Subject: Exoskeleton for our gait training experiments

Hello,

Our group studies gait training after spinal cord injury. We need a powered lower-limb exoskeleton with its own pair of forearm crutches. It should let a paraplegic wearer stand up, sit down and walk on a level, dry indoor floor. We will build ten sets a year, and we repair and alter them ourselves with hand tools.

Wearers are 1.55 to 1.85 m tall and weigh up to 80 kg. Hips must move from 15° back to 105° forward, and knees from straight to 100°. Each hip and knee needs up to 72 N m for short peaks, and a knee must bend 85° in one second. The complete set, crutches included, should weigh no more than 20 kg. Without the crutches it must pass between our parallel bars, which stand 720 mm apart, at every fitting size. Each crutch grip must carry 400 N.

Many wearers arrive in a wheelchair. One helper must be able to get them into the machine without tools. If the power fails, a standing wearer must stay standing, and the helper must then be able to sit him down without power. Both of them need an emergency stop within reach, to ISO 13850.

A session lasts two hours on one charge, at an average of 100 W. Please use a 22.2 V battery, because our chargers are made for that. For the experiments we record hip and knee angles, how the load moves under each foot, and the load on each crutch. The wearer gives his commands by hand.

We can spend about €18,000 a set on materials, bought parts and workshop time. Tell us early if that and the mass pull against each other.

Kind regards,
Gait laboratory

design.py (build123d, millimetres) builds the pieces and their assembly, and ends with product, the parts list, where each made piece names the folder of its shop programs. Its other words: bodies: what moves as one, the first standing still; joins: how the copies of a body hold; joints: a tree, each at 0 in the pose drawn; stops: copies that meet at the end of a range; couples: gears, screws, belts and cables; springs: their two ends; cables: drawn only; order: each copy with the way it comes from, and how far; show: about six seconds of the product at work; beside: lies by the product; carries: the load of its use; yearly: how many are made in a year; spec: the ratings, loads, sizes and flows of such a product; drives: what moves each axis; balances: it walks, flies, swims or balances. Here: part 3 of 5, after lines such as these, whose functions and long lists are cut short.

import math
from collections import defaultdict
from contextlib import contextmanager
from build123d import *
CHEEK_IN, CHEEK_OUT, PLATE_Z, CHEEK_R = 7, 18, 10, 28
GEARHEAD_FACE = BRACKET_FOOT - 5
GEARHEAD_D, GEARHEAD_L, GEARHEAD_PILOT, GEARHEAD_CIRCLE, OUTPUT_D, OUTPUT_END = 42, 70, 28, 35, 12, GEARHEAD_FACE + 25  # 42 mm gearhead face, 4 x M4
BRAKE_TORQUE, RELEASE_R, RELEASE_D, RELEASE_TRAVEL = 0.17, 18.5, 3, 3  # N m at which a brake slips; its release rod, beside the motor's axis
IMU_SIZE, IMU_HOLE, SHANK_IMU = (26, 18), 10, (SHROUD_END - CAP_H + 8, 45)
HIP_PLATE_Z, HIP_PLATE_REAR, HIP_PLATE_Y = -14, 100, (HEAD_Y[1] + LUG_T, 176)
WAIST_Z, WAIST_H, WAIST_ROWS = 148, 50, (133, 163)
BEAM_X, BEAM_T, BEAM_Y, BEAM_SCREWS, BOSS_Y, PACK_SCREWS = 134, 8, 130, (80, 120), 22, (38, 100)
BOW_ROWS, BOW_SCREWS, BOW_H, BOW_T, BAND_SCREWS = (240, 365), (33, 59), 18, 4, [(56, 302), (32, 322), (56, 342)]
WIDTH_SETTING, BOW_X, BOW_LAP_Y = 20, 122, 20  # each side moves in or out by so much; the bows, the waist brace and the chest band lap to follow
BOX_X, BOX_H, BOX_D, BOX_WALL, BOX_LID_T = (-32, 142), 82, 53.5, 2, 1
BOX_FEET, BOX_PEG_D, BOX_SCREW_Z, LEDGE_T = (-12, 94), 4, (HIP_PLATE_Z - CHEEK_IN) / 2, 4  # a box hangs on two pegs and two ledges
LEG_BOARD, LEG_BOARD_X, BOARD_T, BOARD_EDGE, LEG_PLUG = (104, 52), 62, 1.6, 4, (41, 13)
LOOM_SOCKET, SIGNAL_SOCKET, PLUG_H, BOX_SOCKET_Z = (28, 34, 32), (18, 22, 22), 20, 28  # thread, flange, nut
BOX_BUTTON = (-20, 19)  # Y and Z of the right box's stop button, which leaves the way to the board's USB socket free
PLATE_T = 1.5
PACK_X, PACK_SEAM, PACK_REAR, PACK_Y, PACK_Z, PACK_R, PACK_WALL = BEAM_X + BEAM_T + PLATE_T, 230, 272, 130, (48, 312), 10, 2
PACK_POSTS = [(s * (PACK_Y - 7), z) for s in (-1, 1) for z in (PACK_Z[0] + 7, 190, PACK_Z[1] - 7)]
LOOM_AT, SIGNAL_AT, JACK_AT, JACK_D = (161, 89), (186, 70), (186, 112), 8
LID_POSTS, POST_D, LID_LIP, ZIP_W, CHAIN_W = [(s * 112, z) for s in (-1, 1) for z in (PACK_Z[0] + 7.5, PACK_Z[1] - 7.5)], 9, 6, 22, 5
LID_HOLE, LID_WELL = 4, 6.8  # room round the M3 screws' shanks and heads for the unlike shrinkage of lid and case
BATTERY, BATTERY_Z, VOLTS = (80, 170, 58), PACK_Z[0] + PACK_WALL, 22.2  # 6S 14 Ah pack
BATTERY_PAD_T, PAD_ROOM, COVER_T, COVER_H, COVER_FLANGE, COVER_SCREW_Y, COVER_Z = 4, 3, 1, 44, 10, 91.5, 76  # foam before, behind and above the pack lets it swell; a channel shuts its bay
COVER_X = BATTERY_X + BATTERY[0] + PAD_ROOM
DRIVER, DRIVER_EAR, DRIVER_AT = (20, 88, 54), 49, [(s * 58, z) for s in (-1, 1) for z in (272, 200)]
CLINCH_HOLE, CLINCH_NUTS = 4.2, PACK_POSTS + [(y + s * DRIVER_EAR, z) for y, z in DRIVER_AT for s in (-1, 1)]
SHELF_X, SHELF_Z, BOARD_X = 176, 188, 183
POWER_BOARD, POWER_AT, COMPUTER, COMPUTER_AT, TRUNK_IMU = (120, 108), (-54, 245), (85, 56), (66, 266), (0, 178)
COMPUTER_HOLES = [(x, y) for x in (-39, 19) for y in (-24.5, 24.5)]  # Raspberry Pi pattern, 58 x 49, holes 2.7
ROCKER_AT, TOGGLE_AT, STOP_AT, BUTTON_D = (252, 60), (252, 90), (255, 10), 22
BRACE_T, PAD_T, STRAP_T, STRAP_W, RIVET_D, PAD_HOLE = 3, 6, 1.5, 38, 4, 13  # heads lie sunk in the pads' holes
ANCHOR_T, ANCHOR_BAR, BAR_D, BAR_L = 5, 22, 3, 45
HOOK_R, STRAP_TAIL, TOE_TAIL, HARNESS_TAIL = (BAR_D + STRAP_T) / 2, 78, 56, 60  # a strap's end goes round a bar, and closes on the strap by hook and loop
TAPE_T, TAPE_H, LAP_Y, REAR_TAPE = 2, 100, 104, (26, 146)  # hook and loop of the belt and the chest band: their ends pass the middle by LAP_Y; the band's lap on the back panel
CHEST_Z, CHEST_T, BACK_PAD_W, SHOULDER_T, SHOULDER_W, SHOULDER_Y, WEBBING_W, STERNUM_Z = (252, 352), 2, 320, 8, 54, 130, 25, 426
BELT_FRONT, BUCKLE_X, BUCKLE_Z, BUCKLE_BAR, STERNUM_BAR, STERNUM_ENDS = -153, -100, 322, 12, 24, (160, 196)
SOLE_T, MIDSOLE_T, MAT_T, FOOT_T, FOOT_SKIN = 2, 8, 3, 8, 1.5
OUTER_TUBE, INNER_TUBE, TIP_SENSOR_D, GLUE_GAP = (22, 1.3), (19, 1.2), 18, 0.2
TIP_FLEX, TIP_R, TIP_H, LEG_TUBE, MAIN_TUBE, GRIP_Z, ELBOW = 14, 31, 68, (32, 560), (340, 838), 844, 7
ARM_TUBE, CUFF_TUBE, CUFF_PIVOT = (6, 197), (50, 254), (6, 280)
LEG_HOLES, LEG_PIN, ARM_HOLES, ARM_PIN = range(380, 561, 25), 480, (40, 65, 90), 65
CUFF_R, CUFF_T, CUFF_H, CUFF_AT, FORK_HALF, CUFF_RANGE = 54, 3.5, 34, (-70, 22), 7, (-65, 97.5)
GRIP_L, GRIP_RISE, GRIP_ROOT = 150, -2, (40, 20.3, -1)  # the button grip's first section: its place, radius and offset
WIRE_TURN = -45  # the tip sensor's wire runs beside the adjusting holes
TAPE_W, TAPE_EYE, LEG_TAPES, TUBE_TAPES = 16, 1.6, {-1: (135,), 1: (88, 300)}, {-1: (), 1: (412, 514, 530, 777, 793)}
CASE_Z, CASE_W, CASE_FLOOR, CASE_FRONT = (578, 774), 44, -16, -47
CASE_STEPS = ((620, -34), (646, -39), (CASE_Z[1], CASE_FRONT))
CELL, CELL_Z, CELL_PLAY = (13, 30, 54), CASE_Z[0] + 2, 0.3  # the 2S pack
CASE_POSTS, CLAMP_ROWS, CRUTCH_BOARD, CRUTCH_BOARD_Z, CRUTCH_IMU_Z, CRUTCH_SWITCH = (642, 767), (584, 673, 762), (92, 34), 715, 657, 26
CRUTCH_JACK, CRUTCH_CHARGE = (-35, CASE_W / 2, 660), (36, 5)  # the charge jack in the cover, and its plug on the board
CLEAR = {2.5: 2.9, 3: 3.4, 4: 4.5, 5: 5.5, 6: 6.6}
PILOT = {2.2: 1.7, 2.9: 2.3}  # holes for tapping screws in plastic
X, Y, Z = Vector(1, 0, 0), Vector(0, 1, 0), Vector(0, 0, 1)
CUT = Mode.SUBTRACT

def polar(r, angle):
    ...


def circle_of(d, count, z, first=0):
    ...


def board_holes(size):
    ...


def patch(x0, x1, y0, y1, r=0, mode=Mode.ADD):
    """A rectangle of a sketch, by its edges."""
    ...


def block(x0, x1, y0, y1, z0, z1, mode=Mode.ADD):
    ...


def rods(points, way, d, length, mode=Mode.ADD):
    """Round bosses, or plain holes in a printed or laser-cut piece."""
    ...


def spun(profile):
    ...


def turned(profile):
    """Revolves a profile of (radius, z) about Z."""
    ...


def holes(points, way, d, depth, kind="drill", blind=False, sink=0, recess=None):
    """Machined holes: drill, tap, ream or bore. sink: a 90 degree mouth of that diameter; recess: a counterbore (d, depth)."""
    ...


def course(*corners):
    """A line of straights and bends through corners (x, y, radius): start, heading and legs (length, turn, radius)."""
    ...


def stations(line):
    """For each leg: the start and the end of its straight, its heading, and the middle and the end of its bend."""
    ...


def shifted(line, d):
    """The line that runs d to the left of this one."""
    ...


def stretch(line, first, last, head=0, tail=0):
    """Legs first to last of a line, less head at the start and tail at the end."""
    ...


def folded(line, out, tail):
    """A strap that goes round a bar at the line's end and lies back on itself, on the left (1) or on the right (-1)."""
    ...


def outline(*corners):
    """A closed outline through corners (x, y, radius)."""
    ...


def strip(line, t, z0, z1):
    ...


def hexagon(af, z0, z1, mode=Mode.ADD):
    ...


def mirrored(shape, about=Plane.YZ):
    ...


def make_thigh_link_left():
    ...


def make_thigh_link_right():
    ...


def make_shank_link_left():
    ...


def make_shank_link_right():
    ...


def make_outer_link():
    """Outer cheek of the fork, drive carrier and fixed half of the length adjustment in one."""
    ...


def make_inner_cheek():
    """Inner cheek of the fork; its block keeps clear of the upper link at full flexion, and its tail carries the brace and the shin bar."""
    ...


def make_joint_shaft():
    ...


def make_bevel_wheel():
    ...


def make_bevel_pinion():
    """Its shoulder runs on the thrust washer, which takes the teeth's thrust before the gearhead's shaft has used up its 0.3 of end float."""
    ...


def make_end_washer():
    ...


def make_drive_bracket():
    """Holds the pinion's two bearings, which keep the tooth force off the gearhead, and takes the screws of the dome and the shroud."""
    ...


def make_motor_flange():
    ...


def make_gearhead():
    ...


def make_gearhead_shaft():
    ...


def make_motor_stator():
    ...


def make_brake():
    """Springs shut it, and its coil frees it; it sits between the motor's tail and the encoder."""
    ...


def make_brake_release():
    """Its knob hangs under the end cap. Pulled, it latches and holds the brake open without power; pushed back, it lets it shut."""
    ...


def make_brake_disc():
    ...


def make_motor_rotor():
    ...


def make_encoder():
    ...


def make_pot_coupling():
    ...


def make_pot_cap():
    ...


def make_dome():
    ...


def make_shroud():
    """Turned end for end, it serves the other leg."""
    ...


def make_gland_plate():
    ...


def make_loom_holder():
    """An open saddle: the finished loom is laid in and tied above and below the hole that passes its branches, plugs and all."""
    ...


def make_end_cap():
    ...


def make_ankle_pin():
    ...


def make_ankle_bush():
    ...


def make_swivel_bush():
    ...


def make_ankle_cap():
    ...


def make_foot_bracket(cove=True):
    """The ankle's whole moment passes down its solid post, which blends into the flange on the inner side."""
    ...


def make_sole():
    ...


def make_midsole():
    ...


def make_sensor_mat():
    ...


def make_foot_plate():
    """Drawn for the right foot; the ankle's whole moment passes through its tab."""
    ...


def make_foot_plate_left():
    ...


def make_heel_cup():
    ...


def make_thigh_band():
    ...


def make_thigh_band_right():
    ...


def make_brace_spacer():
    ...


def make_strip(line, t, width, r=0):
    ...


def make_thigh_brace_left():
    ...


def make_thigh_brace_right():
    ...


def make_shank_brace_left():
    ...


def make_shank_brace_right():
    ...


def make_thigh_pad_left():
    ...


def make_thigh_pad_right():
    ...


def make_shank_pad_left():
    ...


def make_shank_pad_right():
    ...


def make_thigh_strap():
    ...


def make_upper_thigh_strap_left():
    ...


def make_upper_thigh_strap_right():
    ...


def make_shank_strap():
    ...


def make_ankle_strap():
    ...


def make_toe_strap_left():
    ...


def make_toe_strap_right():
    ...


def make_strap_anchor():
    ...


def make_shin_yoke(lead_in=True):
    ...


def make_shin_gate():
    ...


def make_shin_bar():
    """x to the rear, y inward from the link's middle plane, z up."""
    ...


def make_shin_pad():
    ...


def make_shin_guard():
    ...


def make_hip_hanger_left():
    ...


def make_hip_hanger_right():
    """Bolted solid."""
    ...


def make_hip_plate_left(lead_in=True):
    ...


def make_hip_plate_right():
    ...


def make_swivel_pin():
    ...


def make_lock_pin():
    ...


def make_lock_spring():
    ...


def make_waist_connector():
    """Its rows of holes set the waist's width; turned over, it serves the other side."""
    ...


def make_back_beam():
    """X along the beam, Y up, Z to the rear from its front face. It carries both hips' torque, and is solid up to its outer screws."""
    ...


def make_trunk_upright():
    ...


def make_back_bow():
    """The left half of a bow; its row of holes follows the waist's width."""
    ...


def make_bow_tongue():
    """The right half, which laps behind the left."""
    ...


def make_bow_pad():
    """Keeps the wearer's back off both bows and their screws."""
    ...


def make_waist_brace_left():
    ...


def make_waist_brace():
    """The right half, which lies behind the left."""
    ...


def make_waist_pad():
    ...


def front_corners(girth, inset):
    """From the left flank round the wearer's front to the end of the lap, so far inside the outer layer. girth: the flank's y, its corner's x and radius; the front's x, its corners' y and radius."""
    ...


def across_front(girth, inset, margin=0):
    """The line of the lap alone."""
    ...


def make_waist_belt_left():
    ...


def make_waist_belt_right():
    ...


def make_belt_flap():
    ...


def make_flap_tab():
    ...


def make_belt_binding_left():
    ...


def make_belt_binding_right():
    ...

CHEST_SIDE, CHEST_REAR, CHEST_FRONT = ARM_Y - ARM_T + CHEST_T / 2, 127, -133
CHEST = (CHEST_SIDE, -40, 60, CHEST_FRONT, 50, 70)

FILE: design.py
CHEST_LINES = {side: course((CHEST_REAR, -WIDTH_SETTING - 2), (CHEST_REAR, -CHEST_SIDE, 52), *front_corners(CHEST, inset)) for side, inset in ((-1, 0), (1, CHEST_T + TAPE_T))}
CHEST_STRAP_LINE, CHEST_STRAP_W = across_front(CHEST, -(CHEST_T + STRAP_T) / 2, 14), 50


def buckle_seat(side, out):
    """Where a harness buckle sits, so far outside the chest band, and the way that face looks."""
    a, b, heading, _, _ = stations(shifted(CHEST_LINES[side], CHEST_T / 2 + out))[2]
    at, (x, y) = a + (b - a) * ((-SHOULDER_Y - a.Y) / (b.Y - a.Y)), polar(1, heading + 90)
    return Vector(at.X, side * SHOULDER_Y, BUCKLE_Z), Vector(x, -side * y, 0)


def make_band_patch():
    """Doubles the chest band under a harness buckle."""
    with BuildPart() as part:
        with BuildSketch():
            RectangleRounded(56, 52, 3)
        extrude(amount=STRAP_T)
    return part.part


def chest_half(line):
    """In front the halves close on each other by hook and loop, on a girth 100 larger or smaller; behind, each holds on the back panel in the same way, at any width of the frame."""
    with BuildPart() as part:
        strip(line, CHEST_T, *CHEST_Z)
        rods([(x, -CHEST_SIDE - CHEST_T, z) for x, z in BAND_SCREWS], Y, CLEAR[4], 2 * CHEST_T, CUT)
    return part.part


def make_chest_band():
    return chest_half(CHEST_LINES[-1])


def make_chest_band_right():
    return mirrored(chest_half(CHEST_LINES[1]), Plane.XZ)


def make_chest_strap():
    """Doubles the upper edge of the band's outer end."""
    return make_strip(CHEST_STRAP_LINE, STRAP_T, CHEST_STRAP_W)


_side = shifted(CHEST_LINES[-1], (CHEST_T + STRAP_T) / 2)
SIDE_STRAP_LINE, SIDE_STRAP_Z = stretch(_side, 0, 1, _side[2][0][0] - 2, _side[2][1][0] - 10), 304


def make_side_strap():
    """Doubles the chest band where it goes round the bows."""
    return make_strip(SIDE_STRAP_LINE, STRAP_T, STRAP_W)


PANEL_X = CHEST_REAR + CHEST_T + TAPE_T
BACK_LINE = course((PANEL_X, 245), (PANEL_X, 425, 160), (96, 506))
BACK_PAD_LINE = stretch(shifted(BACK_LINE, (CHEST_T + PAD_T) / 2), 0, 1, BOW_ROWS[1] + BOW_H / 2 + 2 - 245)
_start, _, BACK_HEADING, _, _ = stations(stretch(shifted(BACK_LINE, -(CHEST_T + STRAP_T) / 2), 1, 1, 5))[0]
_crest = _start + Vector(*polar(94, BACK_HEADING))
SHOULDER_LINE = course(tuple(_start)[:2], (_crest.X, _crest.Y, 73), (-22, 575, 73), (-88, 522, 93), (-123, 467, 53), (-123, 399, 33), (-105, 363))
SHOULDER_PAD_LINE = stretch(shifted(SHOULDER_LINE, (SHOULDER_T + STRAP_T) / 2), 0, 5, BACK_LINE[2][1][0] - 3)
_webbing = stretch(shifted(SHOULDER_LINE, -STRAP_T), 0, 5, 10)
_, _tip, _heading, _, _ = stations(_webbing)[-1]
_bend = (270 - _heading) % 360 - 360
_run = (BUCKLE_X - STRAP_T / 2 - _tip.X) / math.cos(math.radians(_heading)) - 10 * math.tan(math.radians(-_bend / 2))
WEBBING_RUN = (*_webbing[:2], [*_webbing[2][:-1], (_webbing[2][-1][0] + _run, _bend, 10), (34, 0, 0)])
WEBBING_LINE, WEBBING_END = folded(WEBBING_RUN, -1, HARNESS_TAIL), stations(WEBBING_RUN)[-1][1].Y
STERNUM_X = -123 - 1.5 * STRAP_T


def make_back_panel():
    return make_strip(BACK_LINE, CHEST_T, BACK_PAD_W, 12)


def make_back_pad():
    _, _, heading, mid, _ = stations(BACK_PAD_LINE)[0]
    with BuildPart() as part:
        add(make_strip(BACK_PAD_LINE, PAD_T, BACK_PAD_W))
        with Locations(*[Pos(mid.X, mid.Y, s * BACK_PAD_W / 2) * Rot(0, 0, heading + BACK_PAD_LINE[2][0][1] / 2) for s in (-1, 1)]):
            Box(2, 2 * PAD_T, 120, mode=CUT)
    return part.part


def make_shoulder_pad():
    return make_strip(SHOULDER_PAD_LINE, SHOULDER_T, SHOULDER_W)


def make_shoulder_strap():
    return make_strip(SHOULDER_LINE, STRAP_T, SHOULDER_W)


def make_shoulder_webbing():
    return make_strip(WEBBING_LINE, STRAP_T, WEBBING_W)


def make_harness_buckle(side):
    """A wedge that is sewn to the chest band through its two ears; the shoulder webbing goes round its bar. z from its middle."""
    at, out = buckle_seat(side, STRAP_T)
    half, low, bar = WEBBING_W / 2 + 4, WEBBING_END - BUCKLE_Z, BUCKLE_X - STRAP_T
    back = [(at.X - out.Y / out.X * d, at.Y + d) for d in (-half, half)]
    seat = Plane((at.X, at.Y, 0), x_dir=Z, z_dir=out)
    with BuildPart() as part:
        extrude(outline(back[0], back[1], (bar - BAR_D, back[1][1]), (bar - BAR_D, back[0][1])).moved(Pos(0, 0, -13)), amount=26, dir=Z)
        block(BUCKLE_X + 0.5, bar - BAR_D, at.Y - half + 3.5, at.Y + half - 3.5, -13, 13, CUT)
        with BuildSketch(Plane.XZ.offset(-at.Y)), Locations((bar - BAR_D / 2, low + (BUCKLE_BAR - BAR_D) / 2)):
            SlotOverall(BUCKLE_BAR, BAR_D, rotation=90)
        extrude(amount=half, both=True)
        block(BUCKLE_X + 2.5, 0, at.Y - half + 3, at.Y + half - 3, -10, 10, CUT)
        for s in (-1, 1):
            with BuildSketch(seat):
                patch(s * 12, s * 21, -17, 17, 1)
                with Locations((s * 17, 0)), GridLocations(1, 6, 1, 5):
                    Circle(1, mode=CUT)
            extrude(amount=2.5)
    return part.part


def make_harness_buckle_left():
    return make_harness_buckle(-1)


def make_harness_buckle_right():
    return make_harness_buckle(1)


def sternum_line(end):
    """From the shoulder strap round a bar of the buckle, and back through a slider to its free end."""
    start = SHOULDER_Y + SHOULDER_W / 2 + 3
    return (start, STRAP_T / 2), 180, [(start - STERNUM_BAR, -180, HOOK_R), (end - STERNUM_BAR, 0, 0)]


def make_sternum_strap():
    return make_strip(sternum_line(STERNUM_ENDS[0]), STRAP_T, WEBBING_W)


def make_sternum_tail():
    return make_strip(sternum_line(STERNUM_ENDS[1]), STRAP_T, WEBBING_W)


def webbing_frame(x0, x1):
    """The two rails of a fitting for 25 mm webbing."""
    for s in (-1, 1):
        block(x0, x1, s * (WEBBING_W / 2 + 0.2), s * (WEBBING_W / 2 + 3.5), 0, 8)


def make_buckle_half(tongue):
    """Half of a side-release buckle: the socket, or the tongue that latches in it. The strap goes round one bar, and the other pinches it."""
    half = WEBBING_W / 2 + 3.5
    with BuildPart() as part:
        webbing_frame(15, STERNUM_BAR + 5)
        rods([(STERNUM_BAR, -half, STRAP_T + BAR_D / 2)], Y, BAR_D, 2 * half)
        block(STERNUM_BAR + 1, STERNUM_BAR + 5, -half, half, 2 * STRAP_T + BAR_D, 8)
        block(14 if tongue else -14, 19, -half, half, 0, 8)
        if tongue:
            block(-10, 14, -3, 3, 1.6, 6.4)
            for s in (-1, 1):
                block(-6, 14, s * 9, s * 11.5, 1.6, 6.4)
                block(-6, 3, s * 9, s * 15, 1.6, 6.4)
        else:
            block(-14, 11, -12, 12, 1.5, 6.5, CUT)
            block(-3, 7, -half, half, 1.5, 6.5, CUT)
    return part.part


def make_strap_slider():
    """Three-bar slider: it grips the strap's free end."""
    with BuildPart() as part:
        webbing_frame(-15, 15)
        for x, low, high in ((-15, 2 * STRAP_T + BAR_D, 8), (-2, STRAP_T, STRAP_T + BAR_D), (11, 2 * STRAP_T + BAR_D, 8)):
            block(x, x + 4, -WEBBING_W / 2 - 1, WEBBING_W / 2 + 1, low, high)
    return part.part


# ================================================================ Side boxes: X to the rear, Y up from the middle, Z outward
LID_SCREWS = [(x, y) for x in (BOX_X[0] + 3.5, BOX_X[1] - 3.5) for y in (3.5 - BOX_H / 2, 0, BOX_H / 2 - 3.5)]


def box_shell(up):
    """Two screws from above free it, lid, board and all, from the depth screws behind it. up: the sense of Y."""
    top = HIP_PLATE_Y[1] - WAIST_Z
    with BuildPart() as part:
        with BuildSketch():
            patch(*BOX_X, -BOX_H / 2, BOX_H / 2, 1.5)
        extrude(amount=BOX_D)
        block(BOX_X[0] + BOX_WALL, BOX_X[1] - BOX_WALL, BOX_WALL - BOX_H / 2, BOX_H / 2 - BOX_WALL, BOX_WALL, BOX_D, CUT)
        rods([(x, y, BOX_D) for x, y in LID_SCREWS], -Z, 6, 9)
        rods([(x, y, BOX_D) for x, y in LID_SCREWS], -Z, PILOT[2.2], 7, CUT)
        rods([(x, 0, 0) for x in BOX_FEET], -Z, 10, CHEEK_IN)
        add([spun([(0, 0), (BOX_PEG_D / 2, 0), (BOX_PEG_D / 2, -5.4), (BOX_PEG_D / 2 - 0.6, -6), (0, -6)]).moved(Pos(x, 0, -CHEEK_IN)) for x in BOX_FEET])
        for x in BOX_FEET:
            block(x - 6, x + 6, up * top, up * (top + LEDGE_T), HIP_PLATE_Z - 1, 0)
            block(x - 6, x + 6, up * (top - 5), up * top, -CHEEK_IN, 0)
        rods([(x, up * top, BOX_SCREW_Z) for x in BOX_FEET], up * Y, CLEAR[3], LEDGE_T, CUT)
        rods([(LEG_BOARD_X + x, y, BOX_WALL) for x, y in board_holes(LEG_BOARD)], Z, 7, 8)
        rods([(LEG_BOARD_X + x, y, BOX_WALL + 8) for x, y in board_holes(LEG_BOARD)], -Z, PILOT[2.9], 9, CUT)
        rods([(BOX_X[1], 0, BOX_SOCKET_Z)], -X, SIGNAL_SOCKET[0] + 0.3, BOX_WALL, CUT)
    return part.part


def make_side_box():
    return box_shell(1)


def make_stop_box():
    """The right box; the wearer strikes the stop button in its front with his forearm."""
    with BuildPart() as part:
        add(box_shell(-1))
        rods([(BOX_X[0], *BOX_BUTTON)], X, BUTTON_D + 0.3, BOX_WALL, CUT)
    return part.part


def make_box_lid():
    with BuildPart() as part:
        with BuildSketch():
            patch(*BOX_X, -BOX_H / 2, BOX_H / 2, 1.5)
            with Locations(*LID_SCREWS):
                Circle(1.2, mode=CUT)
        extrude(amount=BOX_LID_T)
    return part.part


def make_board(size, screws=True):
    with BuildPart() as part:
        with BuildSketch():
            Rectangle(*size)
            with Locations(*(board_holes(size) if screws else board_holes(size)[::3])):
                Circle(1.6, mode=CUT)
        extrude(amount=BOARD_T)
    return part.part


def make_power_board():
    return make_board(POWER_BOARD)


def make_leg_board():
    return make_board(LEG_BOARD)


def make_crutch_board():
    return make_board(CRUTCH_BOARD, False)


def make_socket(size):
    """Keyed round connector with its plug, its flange on z = 0."""
    r, flange = size[0] / 2, size[1] / 2
    with BuildPart() as part:
        turned([(0, -10), (r, -10), (r, 0), (flange, 0), (flange, 3), (r + 0.5, 3), (r + 0.5, 13), (r - 1, PLUG_H), (0, PLUG_H)])
    return part.part


def make_panel_nut(d, af, t=3):
    with BuildPart() as part:
        hexagon(af, 0, t)
        rods([(0, 0, 0)], Z, d, t, CUT)
    return part.part


def make_charge_jack():
    with BuildPart() as part:
        turned([(0, -13), (3.25, -13), (3.25, -8), (JACK_D / 2, -8), (JACK_D / 2, 0), (5, 0), (5, 2), (2.8, 2), (2.8, -7), (1.05, -7), (1.05, 0), (0, 0)])
    return part.part


# ================================================================ Backpack
def pack_section(x, inset=0):
    with BuildSketch(Plane.YZ.offset(x)) as sketch:
        patch(inset - PACK_Y, PACK_Y - inset, PACK_Z[0] + inset, PACK_Z[1] - inset, PACK_R - inset)
    return sketch.sketch


def make_back_plate():
    """Spreads the drivers' heat; X along the beam, Y up, Z to the rear."""
    with BuildPart() as part:
        with BuildSketch():
            patch(-PACK_Y, PACK_Y, *PACK_Z, PACK_R)
            with Locations(*[(s * y, WAIST_Z) for s in (-1, 1) for y in PACK_SCREWS]):
                Circle(CLEAR[4] / 2, mode=CUT)
            with Locations((0, 236)), GridLocations(16, 1, 13, 1):  # vents
                SlotOverall(12, 5, rotation=90, mode=CUT)
            for s in (-1, 1):  # windows, shut by the battery's pad and the back beam; a driver reaches the width screws through them
                patch(s * 5, s * 72, BATTERY_Z + 11, BATTERY_Z + BATTERY[2] - 11, 6, CUT)
                patch(s * 46, s * (BEAM_SCREWS[0] + 12), WAIST_ROWS[0] - 7, WAIST_ROWS[1] + 7, 5, CUT)
                patch(s * (BEAM_SCREWS[1] - 12), s * (BEAM_SCREWS[1] + 6), WAIST_ROWS[0] - 7, WAIST_ROWS[1] + 7, 3, CUT)
            patch(-30, 30, WAIST_ROWS[0] - 7, WAIST_ROWS[1] + 7, 5, CUT)
        extrude(amount=PLATE_T)
        holes([(y, z, PLATE_T) for y, z in CLINCH_NUTS], -Z, CLINCH_HOLE, PLATE_T)
    return part.part


def board_posts():
    return ([(POWER_AT[0] + y, POWER_AT[1] + z) for y, z in board_holes(POWER_BOARD)], [(COMPUTER_AT[0] + y, COMPUTER_AT[1] + z) for y, z in COMPUTER_HOLES],
            [(TRUNK_IMU[0] + s * IMU_HOLE, TRUNK_IMU[1]) for s in (-1, 1)])


def make_backpack_case():
    top, side = BATTERY_Z + BATTERY[2], BATTERY[1] / 2
    with BuildPart() as part:
        extrude(pack_section(PACK_X), amount=PACK_SEAM - PACK_X)
        extrude(pack_section(PACK_X, PACK_WALL), amount=PACK_SEAM - PACK_X, mode=CUT)
        with BuildSketch(Plane.YZ.offset(SHELF_X)):  # shelf for the boards
            patch(1 - PACK_Y, PACK_Y - 1, SHELF_Z, PACK_Z[1] - PACK_R + 2)
            patch(-16, 16, TRUNK_IMU[1] - 6, SHELF_Z + 6, 4)
            patch(14, 116, SHELF_Z + 10, 232, 6, CUT)
            patch(-102, -8, SHELF_Z + 10, 290, 8, CUT)
            patch(36, 78, 246, 286, 6, CUT)
        extrude(amount=2)
        for posts, d in zip(board_posts(), (2.9, 2.2, 2.2)):
            rods([(SHELF_X - 3, y, z) for y, z in posts], X, 7 if d > 2.2 else 6, BOARD_X - SHELF_X + 3)
            rods([(BOARD_X, y, z) for y, z in posts], -X, PILOT[d], 9, CUT)
        block(PACK_X, PACK_SEAM - LID_LIP - 1, -side - 2.5, side + 2.5, PACK_Z[0] + 1, top + PAD_ROOM + 2)  # battery bay
        for s in (-1, 1):
            block(COVER_X - 16, COVER_X, s * side, s * COVER_SCREW_Y, COVER_Z - 5, COVER_Z + 5)
            block(COVER_X - 16, COVER_X, s * side, s * (side + 2.5), COVER_Z - COVER_H / 2, COVER_Z + COVER_H / 2)
            rods([(COVER_X, s * COVER_SCREW_Y, COVER_Z)], -X, 10, 16)
            rods([(COVER_X, s * COVER_SCREW_Y, COVER_Z)], -X, 4, 9, CUT)
        block(PACK_X, PACK_SEAM, -side - 0.5, side + 0.5, BATTERY_Z, top + PAD_ROOM, CUT)
        rods([(PACK_X, y, z) for y, z in PACK_POSTS], X, 11, 3)  # lugs, whose screws are reached through the shelf
        rods([(PACK_X, y, z) for y, z in PACK_POSTS], X, CLEAR[3], 3, CUT)
        rods([(SHELF_X, y, z) for y, z in PACK_POSTS], X, 7.4, 2, CUT)
        for y, z in LID_POSTS:  # for the lid's screws
            wall = min(PACK_Z, key=lambda edge: abs(edge - z))
            rods([(PACK_SEAM, y, z)], -X, POST_D, 12)
            block(PACK_SEAM - 12, PACK_SEAM, y - POST_D / 2, y + POST_D / 2, z, wall + math.copysign(1, z - wall))
        rods([(PACK_SEAM, y, z) for y, z in LID_POSTS], -X, 4, 8, CUT)
        for s in (-1, 1):
            for (x, z), size in ((LOOM_AT, LOOM_SOCKET), (SIGNAL_AT, SIGNAL_SOCKET)):
                rods([(x, s * PACK_Y, z)], -s * Y, size[0] + 0.3, PACK_WALL, CUT)
        rods([(JACK_AT[0], PACK_Y, JACK_AT[1])], -Y, JACK_D + 0.3, PACK_WALL, CUT)
    return part.part


def make_backpack_lid():
    """A lip places it, and four screws hold it; the zip only shuts the seam. It stands clear of the battery, so that a blow goes into the case."""
    side = BATTERY[1] / 2
    with BuildPart() as part:
        extrude(pack_section(PACK_SEAM), amount=PACK_REAR - PACK_SEAM)
        fillet(part.edges().group_by(Axis.X)[-1], 4)
        with BuildPart(mode=CUT) as room:
            extrude(pack_section(PACK_SEAM, PACK_WALL), amount=PACK_REAR - PACK_SEAM - PACK_WALL)
            fillet(room.edges().group_by(Axis.X)[-1], 4 - PACK_WALL)
        with BuildPart() as lip:
            extrude(pack_section(PACK_SEAM - LID_LIP, PACK_WALL + 0.3), amount=LID_LIP + 2)
            chamfer(lip.edges().group_by(Axis.X)[0], 0.6)
            extrude(pack_section(PACK_SEAM, 1), amount=2)
            extrude(pack_section(PACK_SEAM - LID_LIP, PACK_WALL + 1.8), amount=LID_LIP + 2, mode=CUT)
            block(PACK_X, PACK_REAR, -side - 1, side + 1, PACK_Z[0], BATTERY_Z + 5, CUT)
            for y, z in LID_POSTS:
                block(PACK_X, PACK_SEAM, y - POST_D / 2 - 0.5, y + POST_D / 2 + 0.5, z - 8, z + 8, CUT)
        for y, z in LID_POSTS:  # wells for the screws
            wall = min(PACK_Z, key=lambda edge: abs(edge - z))
            rods([(PACK_SEAM, y, z)], X, POST_D, PACK_REAR - PACK_SEAM - 1)
            block(PACK_SEAM, PACK_REAR - 4, y - 1, y + 1, z, wall + math.copysign(1, z - wall))
        rods([(PACK_SEAM, y, z) for y, z in LID_POSTS], X, LID_HOLE, 3, CUT)
        rods([(PACK_SEAM + 3, y, z) for y, z in LID_POSTS], X, LID_WELL, PACK_REAR - PACK_SEAM, CUT)
        block(ROCKER_AT[0] - 6.5, ROCKER_AT[0] + 6.5, ROCKER_AT[1] - 9.6, ROCKER_AT[1] + 9.6, PACK_Z[1] - 5, PACK_Z[1], CUT)
        rods([(*TOGGLE_AT, PACK_Z[1])], -Z, 6.2, 5, CUT)
        rods([(*STOP_AT, PACK_Z[1])], -Z, BUTTON_D + 0.3, 5, CUT)
        with BuildSketch(Plane.YZ.offset(PACK_REAR)), Locations((0, 262)), GridLocations(10, 1, 15, 1):  # vents
            SlotOverall(30, 3, rotation=90)
        extrude(amount=-5, mode=CUT)
    return part.part


def pack_band(width, t):
    extrude(pack_section(0, -t), amount=width)
    extrude(pack_section(0), amount=width, mode=CUT)


def make_zip():
    with BuildPart() as part:
        pack_band(CHAIN_W, 1.2)
        block(0, CHAIN_W, -PACK_Y - 4, -PACK_Y - 1, PACK_Z[0] + 12, PACK_Z[0] + 36)  # slider
    return part.part


def make_zip_tape():
    with BuildPart() as part:
        pack_band((ZIP_W - CHAIN_W) / 2, 0.5)
    return part.part


def make_battery():
    with BuildPart() as part:
        block(0, BATTERY[0], -BATTERY[1] / 2, BATTERY[1] / 2, 0, BATTERY[2])
        fillet(part.edges().filter_by(Axis.Y), 4)
    return part.part


def make_battery_pad():  # squeezed by a quarter
    with BuildPart() as part:
        with BuildSketch():
            RectangleRounded(BATTERY[1] - 10, BATTERY[2] - 8, 5)
        extrude(amount=BATTERY_PAD_T)
    return part.part


_half = (COVER_H - COVER_T) / 2
COVER_LINE = course((COVER_FLANGE, -_half), (COVER_T / 2, -_half, 2), (COVER_T / 2, _half, 2), (COVER_FLANGE, _half))


def make_battery_cover():
    """Holds the battery in its bay through a pad; Z along it."""
    with BuildPart() as part:
        add(make_strip(COVER_LINE, COVER_T, 2 * COVER_SCREW_Y + 10))
        rods([(0, 0, s * COVER_SCREW_Y) for s in (-1, 1)], X, CLEAR[3], COVER_T, CUT)
    return part.part


def make_motor_driver():
    depth, length, width = DRIVER
    with BuildPart() as part:
        with BuildSketch():
            RectangleRounded(2 * DRIVER_EAR + 8, width, 3)
            with Locations((-DRIVER_EAR, 0), (DRIVER_EAR, 0)):
                Circle(CLEAR[3] / 2, mode=CUT)
        extrude(amount=3)
        block(-length / 2, length / 2, 10 - width / 2, width / 2, 3, depth)
        for x in (-30, 0, 30):  # keyed plugs: supply, motor, signals
            block(x - 12, x + 12, -width / 2, 10 - width / 2, 3, 14)
    return part.part


USB_PORT = Pos(COMPUTER[0] / 2, 10, 11)


def make_computer():
    with BuildPart() as part:
        with BuildSketch():
            RectangleRounded(*COMPUTER, 3)
            with Locations(*COMPUTER_HOLES):
                Circle(1.35, mode=CUT)
        extrude(amount=BOARD_T)
        block(-18, 2, -10, 10, BOARD_T, 9)
        for y in (-12, 10):
            block(22, COMPUTER[0] / 2, y - 7, y + 7, BOARD_T, 15)
        block(-35.5, 15.5, -27, -22, BOARD_T, 10)
        add(make_radio_receiver().moved(USB_PORT), mode=CUT)
    return part.part


def make_radio_receiver():
    """USB type A plug, 12 x 4.5, along -X from the socket's mouth."""
    with BuildPart() as part:
        block(-9, 0, -6, 6, -2.25, 2.25)
        block(0, 8, -7.5, 7.5, -3.2, 3.2)
    return part.part


def make_rocker_switch():
    with BuildPart() as part:
        block(-10.5, 10.5, -7.5, 7.5, 0, 2)
        block(-9.5, 9.5, -6.35, 6.35, -11, 0)
        block(-3.9, -3.1, -2.4, 2.4, -17, -11)
        block(3.1, 3.9, -2.4, 2.4, -17, -11)
        with BuildSketch(Plane.XZ):
            add(outline((-8.3, 2), (8.3, 2), (8.3, 5), (-8.3, 3)))
        extrude(amount=5, both=True)
    return part.part


def make_toggle_switch():
    with BuildPart() as part:
        block(-6.5, 6.5, -4, 4, -12, -PACK_WALL)
        block(-5, 5, -0.4, 0.4, -17, -12)
        turned([(0, -3), (3, -3), (3, 5), (1.35, 5), (1.65, 13.5), (0.8, 14.7), (0, 14.7)])
    return part.part


def make_stop_button():
    with BuildPart() as part:
        turned([(0, -28), (10, -28), (10, -10), (BUTTON_D / 2, -10), (BUTTON_D / 2, 0), (14, 0), (14, 6), (9, 6), (9, 12), (18, 12), (18, 18), (12, 22), (0, 23)])
    return part.part


# ================================================================ Crutches
def make_tube(size, span, pins):
    with BuildPart() as part:
        with BuildSketch(Plane.XY.offset(span[0])):
            Circle(size[0] / 2)
            Circle(size[0] / 2 - size[1], mode=CUT)
        extrude(amount=span[1] - span[0])
        holes([(-size[0] / 2, 0, z) for z in pins], X, 6.2, size[0])
    return part.part


def make_crutch_tube():
    return make_tube(OUTER_TUBE, MAIN_TUBE, LEG_HOLES)


def make_crutch_leg():
    return make_tube(INNER_TUBE, LEG_TUBE, [LEG_PIN])


def make_forearm_tube():
    return make_tube(OUTER_TUBE, ARM_TUBE, ARM_HOLES)


def make_cuff_tube():
    return make_tube(INNER_TUBE, CUFF_TUBE, [ARM_PIN])


def make_ferrule():
    """Rubber tip for 19 mm tube, flexed as it stands; the floor is z = 0."""
    with BuildPart() as part:
        rings = []
        for along, r, flex in ((0, TIP_R, 0), (7, 30, 0.15), (22, 22, 0.6), (42, 17, 1), (TIP_H, 15.5, 1)):
            rings.append(Face(Wire.make_circle(r)).moved(Rot(0, TIP_FLEX, 0) * Pos(0, 0, along) * Rot(0, TIP_FLEX * (flex - 1), 0)))
        loft(rings)
        axis = Vector(math.sin(math.radians(TIP_FLEX)), 0, math.cos(math.radians(TIP_FLEX)))
        rods([axis * (LEG_TUBE[0] - 2 - MAT_T)], axis, 0.97 * INNER_TUBE[0], TIP_H, CUT)
        rods([axis * (LEG_TUBE[0] - 2 - MAT_T) - Y.cross(axis).rotate(Axis((0, 0, 0), axis), WIRE_TURN) * (INNER_TUBE[0] / 2 + 1.2)], axis, 3.4, TIP_H, CUT)  # way for the sensor's wire
    return part.part


def make_tip_sensor():
    with BuildPart() as part:
        rods([(0, 0, 0)], Z, TIP_SENSOR_D, MAT_T)
    return part.part


def make_tip_plug():  # presses on the tip's force sensor
    with BuildPart() as part:
        r = INNER_TUBE[0] / 2 - INNER_TUBE[1] - GLUE_GAP
        turned([(0, -2), (TIP_SENSOR_D / 2, -2), (TIP_SENSOR_D / 2, 0), (r, 0), (r, 11), (r - 1, 12), (0, 12)])
    return part.part


def make_tube_collar():
    with BuildPart() as part:
        a, b = INNER_TUBE[0] / 2 + 0.25, OUTER_TUBE[0] / 2 + GLUE_GAP
        turned([(a, -8), (a + 2, -8), (b + 2, -2), (b + 2, 15), (b + 1.2, 16), (b, 16), (b, 0), (a, 0)])
    return part.part


def make_snap_button():
    """V spring with two hollow buttons; it sits in the inner tube, Y along it, and sets the height."""
    leg, t, top = INNER_TUBE[0] / 2 - INNER_TUBE[1] - 0.9, 0.5, OUTER_TUBE[0] / 2 + 2
    with BuildPart() as part:
        strip(course((leg, -5), (leg, 5, 5), (2, 38, 2), (-2, 38, 2), (-leg, 5, 5), (-leg, -5)), t, -3.2, 3.2)
        cup = spun([(3, leg), (3, top - 1), (2, top), (0, top), (0, top - t), (1.8, top - t), (3 - t, top - 1.2), (3 - t, leg)])
        add([cup.rotate(Axis.Y, a) for a in (-90, 90)])
        rods([(-leg - t, 0, 0)], X, 6 - 2 * t, 2 * (leg + t), CUT)
    return part.part


def make_tape(d):
    """Holds a wire against the tube."""
    with BuildPart() as part:
        with BuildSketch():
            Circle(d / 2 + 0.6)
            with Locations((-d / 2 - TAPE_EYE, 0)):
                Circle(TAPE_EYE + 0.6)
                Circle(TAPE_EYE, mode=CUT)
            Circle(d / 2, mode=CUT)
        extrude(amount=TAPE_W)
    return part.part


ELBOW_PLACE, GRIP_PLACE = Pos(0, 0, GRIP_Z) * Rot(0, ELBOW, 0), Pos(0, 0, GRIP_Z) * Rot(0, GRIP_RISE - 90, 0)


def make_crutch_handle():
    r = OUTER_TUBE[0] / 2
    with BuildPart() as part:
        turned([(0, GRIP_Z - 34), (r + 3, GRIP_Z - 34), (r + 6, GRIP_Z - 28), (r + 6, GRIP_Z + 3), (0, GRIP_Z + 3)])
        add(spun([(0, -4), (r + 5, -4), (r + 5, 29), (r + 3, 32), (0, 32)]).moved(ELBOW_PLACE))
        sections = [(0, 24, 14), (20, 19, 13.5), (39, 15.5, 13), (65, 15.2, 13.5), (100, 16.5, 14.5), (GRIP_L - 14, 17, 14.5), (GRIP_L - 4, 15.5, 13), (GRIP_L, 11, 9)]
        loft([Face(Wire(Edge.make_ellipse(a, b))).moved(GRIP_PLACE * Pos(0, 0, s)) for s, a, b in sections])
        add(spun([(0, 46), (7, 52), (12, 100), (12, GRIP_L - 12), (2, GRIP_L - 4), (2, GRIP_L), (0, GRIP_L)]).moved(GRIP_PLACE), mode=CUT)  # solid at its root and hollow further out
        rods([(0, 0, MAIN_TUBE[1])], -Z, 2 * (r + GLUE_GAP), 40, CUT)
        add(spun([(0, ARM_TUBE[0]), (r + GLUE_GAP, ARM_TUBE[0]), (r + GLUE_GAP, 40), (0, 40)]).moved(ELBOW_PLACE), mode=CUT)
    return part.part


def make_button_grip():
    """Slides over the right handle; Z along the grip, X up."""
    with BuildPart() as part:
        sections = [GRIP_ROOT, (GRIP_L - 42, 20.5, -1), (GRIP_L - 8, 21.5, -1), (GRIP_L + 2, 26, -2), (GRIP_L + 22, 26, -1), (GRIP_L + 36, 19, 1), (GRIP_L + 40, 11, 2)]
        loft([Face(Wire.make_circle(r)).moved(Pos(x, 0, s)) for s, r, x in sections], ruled=True)
        extrude(Face(Wire(Edge.make_ellipse(17.1, 14.6))).moved(Pos(0, 0, 39)), amount=GRIP_L - 39, dir=Z, mode=CUT)
        rods([(0, 0, GRIP_L - 1)], Z, 24, 31, CUT)
        with BuildSketch(Plane.XY.offset(GRIP_L + 3)):  # hollow
            with Locations((-1, 0)):
                Circle(22)
            Rectangle(50, 36, mode=Mode.INTERSECT)
        extrude(amount=20, mode=CUT)
        block(-20.2, -12, -1.5, 1.5, 39, GRIP_L + 5, CUT)  # wire groove
        block(-13, 0, -1.5, 1.5, GRIP_L - 1, GRIP_L + 5, CUT)
        for s in (-1, 1):
            rods([(0, s * 30, GRIP_L + 13)], -s * Y, 7.1, 24, CUT)
            rods([(0, s * 30, GRIP_L + 13)], -s * Y, 11, 7, CUT)
    return part.part


def make_push_button():
    with BuildPart() as part:
        turned([(0, -12), (3.5, -12), (3.5, 0), (5, 0), (5, 2), (3.5, 2), (3.5, 4.5), (0, 5)])
    return part.part

def make_cuff_socket():
    """Z along the forearm tube."""
    r, top = INNER_TUBE[0] / 2, CUFF_TUBE[1]
    with BuildPart() as part:
        turned([(0, top - 22), (r + 3.5, top - 22), (r + 4.5, top + 8), (0, top + 8)])
        with BuildSketch(Plane.XZ):
            add(outline((-4, top + 4), (CUFF_PIVOT[0] + 9, top - 6, 3), (CUFF_PIVOT[0] + 9, CUFF_PIVOT[1] + 9, 8), (CUFF_PIVOT[0] - 9, CUFF_PIVOT[1] + 9, 8)))
        extrude(amount=FORK_HALF - 0.3, both=True)
        rods([(0, 0, top)], -Z, 2 * (r + GLUE_GAP), 22, CUT)
        rods([(CUFF_PIVOT[0], -FORK_HALF, CUFF_PIVOT[1])], Y, 5.3, 2 * FORK_HALF, CUT)
    return part.part


def make_crutch_cuff():
    """Drawn about its pivot; it swings freely, and follows the forearm."""
    cx, cz = CUFF_AT
    with BuildPart() as part:
        with BuildSketch(Plane.XY.offset(cz - CUFF_H / 2)):
            with Locations((cx, 0)):
                Circle(CUFF_R + CUFF_T)
            patch(cx - CUFF_R - CUFF_T - 3, cx - CUFF_R + 4, -17, 17, 1.5)
        extrude(amount=CUFF_H)
        with BuildSketch(Plane.XZ):
            add(outline((cx + CUFF_R - 6, cz + CUFF_H / 2), (cx + CUFF_R - 6, cz - CUFF_H / 2), (-14, -13, 14), (13, -13, 8), (15, 20, 4), (cx + CUFF_R + 3, cz + CUFF_H / 2)))
        extrude(amount=11, both=True)
        rods([(cx, 0, -20)], Z, 2 * CUFF_R, 80, CUT)
        block(cx - 2 * CUFF_R, cx, -11, 11, -20, 60, CUT)
        block(-30, 20, -FORK_HALF, FORK_HALF, -20, cz - CUFF_H / 2, CUT)
        block(-12, 20, -FORK_HALF, FORK_HALF, -20, 11, CUT)
        rods([(0, -11, 0)], Y, 5.1, 22, CUT)
    return part.part


CUFF_STRAP = (tuple(Vector(CUFF_AT[0], 0) + Vector(*polar(CUFF_R + CUFF_T + STRAP_T / 2, 204)) - Vector(*polar(2, 294)))[:2], 294, [(2, 140, CUFF_R + CUFF_T + STRAP_T / 2), (2, 0, 0)])


def make_cuff_strap():
    return make_strip(CUFF_STRAP, STRAP_T, CUFF_H)


def make_case_base():
    r = OUTER_TUBE[0] / 2
    with BuildPart() as part:
        with BuildSketch(Plane.XY.offset(CASE_Z[0])):
            add(outline((CASE_FLOOR, -CASE_W / 2), (-10, -CASE_W / 2, 2), (3, -r - 2.5), (3, r + 2.5), (-10, CASE_W / 2, 2), (CASE_FLOOR, CASE_W / 2)))
        extrude(amount=CASE_Z[1] - CASE_Z[0])
        for low, high in ((CLAMP_ROWS[0] + 7, CRUTCH_IMU_Z - 5), (CRUTCH_IMU_Z + 22, CLAMP_ROWS[-1] - 11)):  # hollow round the tube
            with BuildSketch(Plane.XY.offset(low)):
                add(outline((CASE_FLOOR + 1.6, 1.6 - CASE_W / 2), (-10.6, 1.6 - CASE_W / 2), (1.4, -r - 1.6), (1.4, r + 1.6), (-10.6, CASE_W / 2 - 1.6), (CASE_FLOOR + 1.6, CASE_W / 2 - 1.6)))
            extrude(amount=high - low, mode=CUT)
        for z in CLAMP_ROWS:  # slit collars
            rods([(0, 0, z - 5)], Z, 2 * r + 6, 10)
            block(r - 3, r + 10, -7, 9, z - 5, z + 5)
            block(0, r + 11, -1, 1, z - 6, z + 6, CUT)
            rods([(r + 5.5, -7, z)], Y, 3.2, 7, CUT)
            rods([(r + 5.5, 0, z)], Y, PILOT[2.9], 9, CUT)
        rods([(0, 0, CASE_Z[0])], Z, 2 * r, CASE_Z[1] - CASE_Z[0], CUT)
        block(CASE_FLOOR - 9, CASE_FLOOR, -2, 12, CELL_Z + CELL[2] + CELL_PLAY, CELL_Z + CELL[2] + 3)  # stop for the battery
        for z in CASE_POSTS:  # posts for the cover, the board and the inertial sensor
            rods([(CASE_FLOOR, 0, z)], -X, 6, CASE_FLOOR - CASE_FRONT - 2)
            rods([(CASE_FRONT + 2, 0, z)], X, PILOT[2.9], 9, CUT)
        for posts, d in (([(y, CRUTCH_BOARD_Z + z) for z, y in board_holes(CRUTCH_BOARD)[::3]], 2.9), ([(s * IMU_HOLE, CRUTCH_IMU_Z) for s in (-1, 1)], 2.2)):
            rods([(CASE_FLOOR, y, z) for y, z in posts], -X, 6, 4)
            rods([(CASE_FLOOR - 4, y, z) for y, z in posts], X, PILOT[d], 9, CUT)
    return part.part


def make_case_cover():
    with BuildPart() as part:
        for wall, mode in ((0, Mode.ADD), (2, CUT)):
            low = CASE_Z[0] + wall
            for top, front in CASE_STEPS:
                half, last = CASE_W / 2 - wall, top == CASE_Z[1]
                with BuildSketch(Plane.XY.offset(low)):
                    add(outline((CASE_FLOOR, -half), (CASE_FLOOR, half), (front + wall, half, 6 - wall), (front + wall, -half, 6 - wall)))
                extrude(amount=CASE_Z[1] - wall - low, mode=mode)
                low = top + wall - 10 * (not last)
        half, front = CELL[1] / 2 + CELL_PLAY, CASE_FLOOR - CELL[0] - CELL_PLAY
        for z in (CELL_Z + 6, CELL_Z + 24):  # ribs that nest the battery
            block(CASE_STEPS[0][1] + 1, front, -14, 14, z, z + 2)
            for s in (-1, 1):
                block(front + 0.5, CASE_FLOOR - 6, s * half, s * (CASE_W / 2 - 1), z, z + 2)
        rods([(CASE_FRONT, 0, z) for z in CASE_POSTS], X, 3.2, 2, CUT)
        block(CASE_FLOOR - 11, CASE_FLOOR, 15, 25, CRUTCH_BOARD_Z + CRUTCH_SWITCH - 5, CRUTCH_BOARD_Z + CRUTCH_SWITCH + 5, CUT)  # for the switch
        rods([CRUTCH_JACK], -Y, 6.3, 2, CUT)
        for z, s in zip(CASE_Z, (1, -1)):  # ways for the wires
            block(CASE_FLOOR - 5, CASE_FLOOR, s * 14, s * 19, z - 3, z + 3, CUT)
    return part.part


def make_crutch_jack():
    """Smaller than the backpack's, so that the chargers cannot be mixed up."""
    with BuildPart() as part:
        turned([(0, -11), (2.5, -11), (2.5, -7), (3, -7), (3, 0), (4, 0), (4, 1.5), (1.9, 1.5), (1.9, -6), (0.65, -6), (0.65, 0), (0, 0)])
    return part.part


def make_crutch_battery():
    with BuildPart() as part:
        block(-CELL[0], 0, -CELL[1] / 2, CELL[1] / 2, 0, CELL[2])
        fillet(part.edges().filter_by(Axis.Z), 3)
    return part.part


# ================================================================ Fasteners
HEADS = {"Cap screw": ("ISO4762", {3: (5.5, 3, 2.5), 4: (7, 4, 3), 5: (8.5, 5, 4), 6: (10, 6, 5)}),
         "Button screw": ("ISO7380", {3: (5.7, 1.65, 2), 4: (7.6, 2.2, 2.5), 5: (9.5, 2.75, 3)}),
         "Countersunk screw": ("ISO10642", {4: (8.96, 2.48, 2.5), 5: (11.2, 3.1, 3), 6: (13.44, 3.72, 4)}),
         "Tapping screw": ("TAPPING", {2.2: (4.2, 1.8, 0), 2.9: (5.5, 2.4, 0)})}


def make_screw(kind, d, length):
    head, high, key = HEADS[kind][1][d]
    r, big = d / 2, head / 2
    tip = [(0, -length), (0.1 * d, -length), (r, 0.8 * d - length)] if kind == "Tapping screw" else [(0, -length), (r - 0.12 * d, -length), (r, 0.12 * d - length)]
    top = {"Cap screw": [(r, 0), (big, 0), (big, 0.9 * high), (0.9 * big, high), (0, high)],
           "Button screw": [(r, 0), (big, 0), (big, 0.15 * high), (0.8 * big, 0.6 * high), (0.42 * big + 0.2, high), (0, high)],
           "Countersunk screw": [(r, -high), (big, 0), (0, 0)],
           "Tapping screw": [(r, 0), (big, 0), (big, 0.5 * high), (0.65 * big, high), (0, high)]}[kind]
    crown = top[-1][1]
    with BuildPart() as part:
        turned(tip + top)
        if key:
            hexagon(key, crown - 0.55 * high, crown, CUT)
        else:
            block(-0.45 * big, 0.45 * big, -0.3, 0.3, 0.4 * high, high, CUT)
            block(-0.3, 0.3, -0.45 * big, 0.45 * big, 0.4 * high, high, CUT)
    return part.part


def make_washer_screw(length):
    """M4 button screw with a captive washer, 12 x 1, which bears on z = 0."""
    with BuildPart() as part:
        add(make_screw("Button screw", 4, length).moved(Pos(0, 0, 1)))
        rods([(0, 0, 0)], Z, 12, 1)
    return part.part


def make_rivet(d, grip, flat=False):
    head = [(4.5, 0), (4.3, 0.6), (3, 1), (0, 1.1)] if flat else [(0.875 * d, 0), (0.75 * d, 0.3 * d), (0.42 * d, 0.53 * d), (0, 0.6 * d)]
    with BuildPart() as part:
        turned([(d / 2, 0), *head, *[(r, -grip - z) for r, z in head[::-1]], (d / 2, -grip)])
    return part.part


def make_dowel(d, length):
    with BuildPart() as part:
        turned([(0, 0), (d / 2 - 0.5, 0), (d / 2, 0.5), (d / 2, length - 0.5), (d / 2 - 0.5, length), (0, length)])
    return part.part


def make_washer(bore, outside, t):
    with BuildPart() as part:
        turned([(bore / 2, 0), (outside / 2, 0), (outside / 2, t), (bore / 2, t)])
    return part.part


def make_clinch_nut():
    with BuildPart() as part:
        turned([(1.5, -0.9), (CLINCH_HOLE / 2, -0.9), (CLINCH_HOLE / 2, 0), (3.15, 0), (3.15, 1.5), (1.5, 1.5)])
    return part.part


def make_insert():
    with BuildPart() as part:
        turned([(1.5, -6), (2, -6), (2, 0), (1.5, 0)])
    return part.part


def make_lock_nut():
    with BuildPart() as part:
        hexagon(8, 0, 4.7)
        turned([(0, 4.7), (3.75, 4.7), (3.2, 6.2), (0, 6.2)])
        rods([(0, 0, 0)], Z, 5, 6.2, CUT)
    return part.part


# ================================================================ The list of pieces
PIECES, MAKERS = {}, {}
ALLOY, SHEET, STEEL, GEAR_STEEL = "aluminium 7075-T6", "aluminium 5052-H32", "alloy steel 42CrMo4", "case-hardening steel 16MnCr5"
WHITE, BLUE, BLACK, GREY, SILVER, CLEAR_RESIN = "#e9e7ee plastic", "#2430a0 plastic", "#1d1c1c plastic", "#8a888e plastic", "#a3a3ab paint", "#e8dcbe plastic"


def made(name, material, finish, maker, **more):
    MAKERS[name] = maker
    PIECES[name] = dict(folder=name.lower().replace(" ", "_"), material=material, finish=finish, **more)


def bought(name, what, maker, **more):
    MAKERS[name] = maker
    PIECES[name] = dict(bought=what, **more)


def thread(d, pitch, start, end, male=False):
    return {"male": male, "d": d, "pitch": pitch, "from": list(start), "to": list(end)}


made("Thigh link left", ALLOY, "aluminium", make_thigh_link_left)
made("Thigh link right", ALLOY, "aluminium", make_thigh_link_right)
made("Shank link left", ALLOY, "aluminium", make_shank_link_left)
made("Shank link right", ALLOY, "aluminium", make_shank_link_right)
made("Outer link", ALLOY, "aluminium", make_outer_link)
made("Inner cheek", ALLOY, "aluminium", make_inner_cheek)
made("Drive bracket", ALLOY, "aluminium", make_drive_bracket)
made("Motor flange", ALLOY, "aluminium", make_motor_flange)
made("Hip hanger left", ALLOY, "aluminium", make_hip_hanger_left)
made("Hip hanger right", ALLOY, "aluminium", make_hip_hanger_right)
made("Hip plate left", ALLOY, "aluminium", make_hip_plate_left)
made("Hip plate right", ALLOY, "aluminium", make_hip_plate_right)
made("Waist connector", ALLOY, "aluminium", make_waist_connector)
made("Back beam", ALLOY, "aluminium", make_back_beam)
made("Trunk upright", ALLOY, "aluminium", make_trunk_upright)
made("Foot bracket", ALLOY, "aluminium", make_foot_bracket)
made("Foot plate", ALLOY, "aluminium", make_foot_plate)
made("Foot plate left", ALLOY, "aluminium", make_foot_plate_left)
made("Thigh band", ALLOY, "aluminium", make_thigh_band)
made("Thigh band right", ALLOY, "aluminium", make_thigh_band_right)
made("Ankle cap", ALLOY, "aluminium", make_ankle_cap)
made("Shin yoke", ALLOY, "aluminium", make_shin_yoke)
made("Shin gate", ALLOY, "aluminium", make_shin_gate)
made("Shroud", SHEET, "aluminium", make_shroud)
made("Gland plate", SHEET, "aluminium", make_gland_plate)
made("Shin bar", ALLOY, "aluminium", make_shin_bar)
made("Back bow", ALLOY, "aluminium", make_back_bow)
made("Bow tongue", ALLOY, "aluminium", make_bow_tongue)
made("Box lid", SHEET, "#99929a paint", make_box_lid)
made("Back plate", SHEET, "black paint", make_back_plate)
made("Battery cover", SHEET, "aluminium", make_battery_cover)
made("Joint shaft", STEEL, "blackened steel", make_joint_shaft)
made("End washer", STEEL, "blackened steel", make_end_washer)
made("Ankle pin", STEEL, "blackened steel", make_ankle_pin)
made("Swivel pin", STEEL, "blackened steel", make_swivel_pin)
made("Lock pin", STEEL, "blackened steel", make_lock_pin)
made("Bevel wheel", GEAR_STEEL, "blackened steel", make_bevel_wheel)
made("Bevel pinion", GEAR_STEEL, "blackened steel", make_bevel_pinion)
made("Ankle bush", "phosphor bronze", "bronze", make_ankle_bush)
made("Swivel bush", "phosphor bronze", "bronze", make_swivel_bush)
made("Lock spring", "stainless steel 304", "stainless steel", make_lock_spring)
made("Dome", "PA12", SILVER, make_dome)
made("End cap", "PA12", SILVER, make_end_cap)
made("Pot cap", "PA12", GREY, make_pot_cap)
made("Pot coupling", "PA12", WHITE, make_pot_coupling)
made("Loom holder", "PA12", BLACK, make_loom_holder)
made("Strap anchor", "PA12", "#f1ece0 plastic", make_strap_anchor)
made("Brace spacer", "PA12", WHITE, make_brace_spacer)
made("Heel cup", "PA12", "#dcd5c8 plastic", make_heel_cup)
made("Side box", "PA12", "#7d7a78 plastic", make_side_box)
made("Stop box", "PA12", "#7d7a78 plastic", make_stop_box)
made("Backpack case", "PA12", "#33302f plastic", make_backpack_case)
made("Backpack lid", "PA12", "#3d3937 plastic", make_backpack_lid)
made("Harness buckle left", "PA12", BLACK, make_harness_buckle_left)
made("Harness buckle right", "PA12", BLACK, make_harness_buckle_right)
made("Crutch handle", "PA12", "#b4b0a8 plastic", make_crutch_handle)
made("Tube collar", "PA12", GREY, make_tube_collar)
made("Tip plug", "PA12", GREY, make_tip_plug)
made("Cuff socket", "PA12", "#8b8fa0 plastic", make_cuff_socket)
made("Crutch cuff", "PA12", "#aeb0c4 plastic", make_crutch_cuff)
made("Case base", "resin", CLEAR_RESIN, make_case_base)
made("Case cover", "resin", CLEAR_RESIN, make_case_cover)
made("Button grip", "resin", CLEAR_RESIN, make_button_grip)
made("Thigh brace left", "PP", WHITE, make_thigh_brace_left)
made("Thigh brace right", "PP", WHITE, make_thigh_brace_right)
made("Shank brace left", "PP", WHITE, make_shank_brace_left)
made("Shank brace right", "PP", WHITE, make_shank_brace_right)
made("Waist brace", "PP", WHITE, make_waist_brace)
made("Waist brace left", "PP", WHITE, make_waist_brace_left)
made("Shin guard", "PP", "#2e2b29 plastic", make_shin_guard)
made("Thigh pad left", "foam", BLUE, make_thigh_pad_left)
made("Thigh pad right", "foam", BLUE, make_thigh_pad_right)
made("Shank pad left", "foam", BLUE, make_shank_pad_left)
made("Shank pad right", "foam", BLUE, make_shank_pad_right)
made("Waist pad", "foam", BLUE, make_waist_pad)
made("Bow pad", "foam", "#34344a plastic", make_bow_pad)
made("Shin pad", "foam", BLACK, make_shin_pad)
made("Battery pad", "foam", BLACK, make_battery_pad)
made("Back panel", "fabric", "#4b4745 plastic", make_back_panel)
made("Back pad", "foam", "#6d6660 plastic", make_back_pad)
made("Shoulder pad", "foam", "#8f8c94 plastic", make_shoulder_pad)
made("Shoulder strap", "fabric", "#413e4e plastic", make_shoulder_strap)
made("Midsole", "foam", "#f0ebdf plastic", make_midsole)
made("Sensor mat", "foam", "#c9ad8a plastic", make_sensor_mat)
made("Sole", "rubber", "#c3cb4e rubber", make_sole)
made("Thigh strap", "fabric", BLACK, make_thigh_strap, flexible=True)
made("Upper thigh strap left", "fabric", BLACK, make_upper_thigh_strap_left, flexible=True)
made("Upper thigh strap right", "fabric", BLACK, make_upper_thigh_strap_right, flexible=True)
made("Shank strap", "fabric", BLACK, make_shank_strap, flexible=True)
made("Ankle strap", "fabric", BLACK, make_ankle_strap)
made("Toe strap left", "fabric", BLACK, make_toe_strap_left)
made("Toe strap right", "fabric", BLACK, make_toe_strap_right)
made("Chest band", "fabric", BLACK, make_chest_band)
made("Chest band right", "fabric", BLACK, make_chest_band_right)
made("Chest strap", "fabric", BLACK, make_chest_strap)
made("Side strap", "fabric", BLACK, make_side_strap)
made("Cuff strap", "fabric", BLACK, make_cuff_strap)
made("Waist belt left", "fabric", "#2f2c30 plastic", make_waist_belt_left)
made("Waist belt right", "fabric", "#2f2c30 plastic", make_waist_belt_right)
made("Belt flap", "fabric", "#3a3738 plastic", make_belt_flap)
made("Flap tab", "fabric", "#3a3738 plastic", make_flap_tab)
made("Belt binding left", "fabric", "#3a3738 plastic", make_belt_binding_left)
made("Belt binding right", "fabric", "#3a3738 plastic", make_belt_binding_right)
made("Band patch", "fabric", BLACK, make_band_patch)
made("Shoulder webbing", "fabric", "#54423c plastic", make_shoulder_webbing)
made("Sternum strap", "fabric", "#463833 plastic", make_sternum_strap)
made("Sternum tail", "fabric", "#463833 plastic", make_sternum_tail)
made("Crutch tube", "aluminium 6061-T6", "aluminium", make_crutch_tube)
made("Crutch leg", "aluminium 6061-T6", "aluminium", make_crutch_leg)
made("Forearm tube", "aluminium 6061-T6", "aluminium", make_forearm_tube)
made("Cuff tube", "aluminium 6061-T6", "aluminium", make_cuff_tube)
made("Power board", "FR4", "green plastic", make_power_board)
made("Leg board", "FR4", "green plastic", make_leg_board)
made("Crutch board", "FR4", "green plastic", make_crutch_board)

GEAR_MOTOR = ("planetary gearbox 42 mm 91:1 (15 N m, 22.5 peak) with DC motor 24 V 150 W, 100-line encoder with RS-422 line driver "
              f"and spring-applied brake 24 V 6 W {BRAKE_TORQUE} N m with latching hand release")
bought("Gearhead", GEAR_MOTOR, make_gearhead, finish="blackened steel", grams=395,
       threads=[thread(4, 0.7, p, (*p[:2], GEARHEAD_FACE - 10)) for p in circle_of(GEARHEAD_CIRCLE, 4, GEARHEAD_FACE, 45)])
bought("Gearhead shaft", GEAR_MOTOR, make_gearhead_shaft, finish="steel", grams=65, threads=[thread(4, 0.7, (0, 0, OUTPUT_END), (0, 0, OUTPUT_END - 10))])
bought("Motor stator", GEAR_MOTOR, make_motor_stator, finish="black paint", grams=370)
bought("Motor rotor", GEAR_MOTOR, make_motor_rotor, finish="copper", grams=110)
bought("Encoder", GEAR_MOTOR, make_encoder, finish=BLACK, grams=20)
bought("Brake", GEAR_MOTOR, make_brake, finish="zinc steel", grams=42)
bought("Brake disc", GEAR_MOTOR, make_brake_disc, finish="steel", grams=12)
bought("Brake release", GEAR_MOTOR, make_brake_release, finish="#c0281e plastic", grams=6)
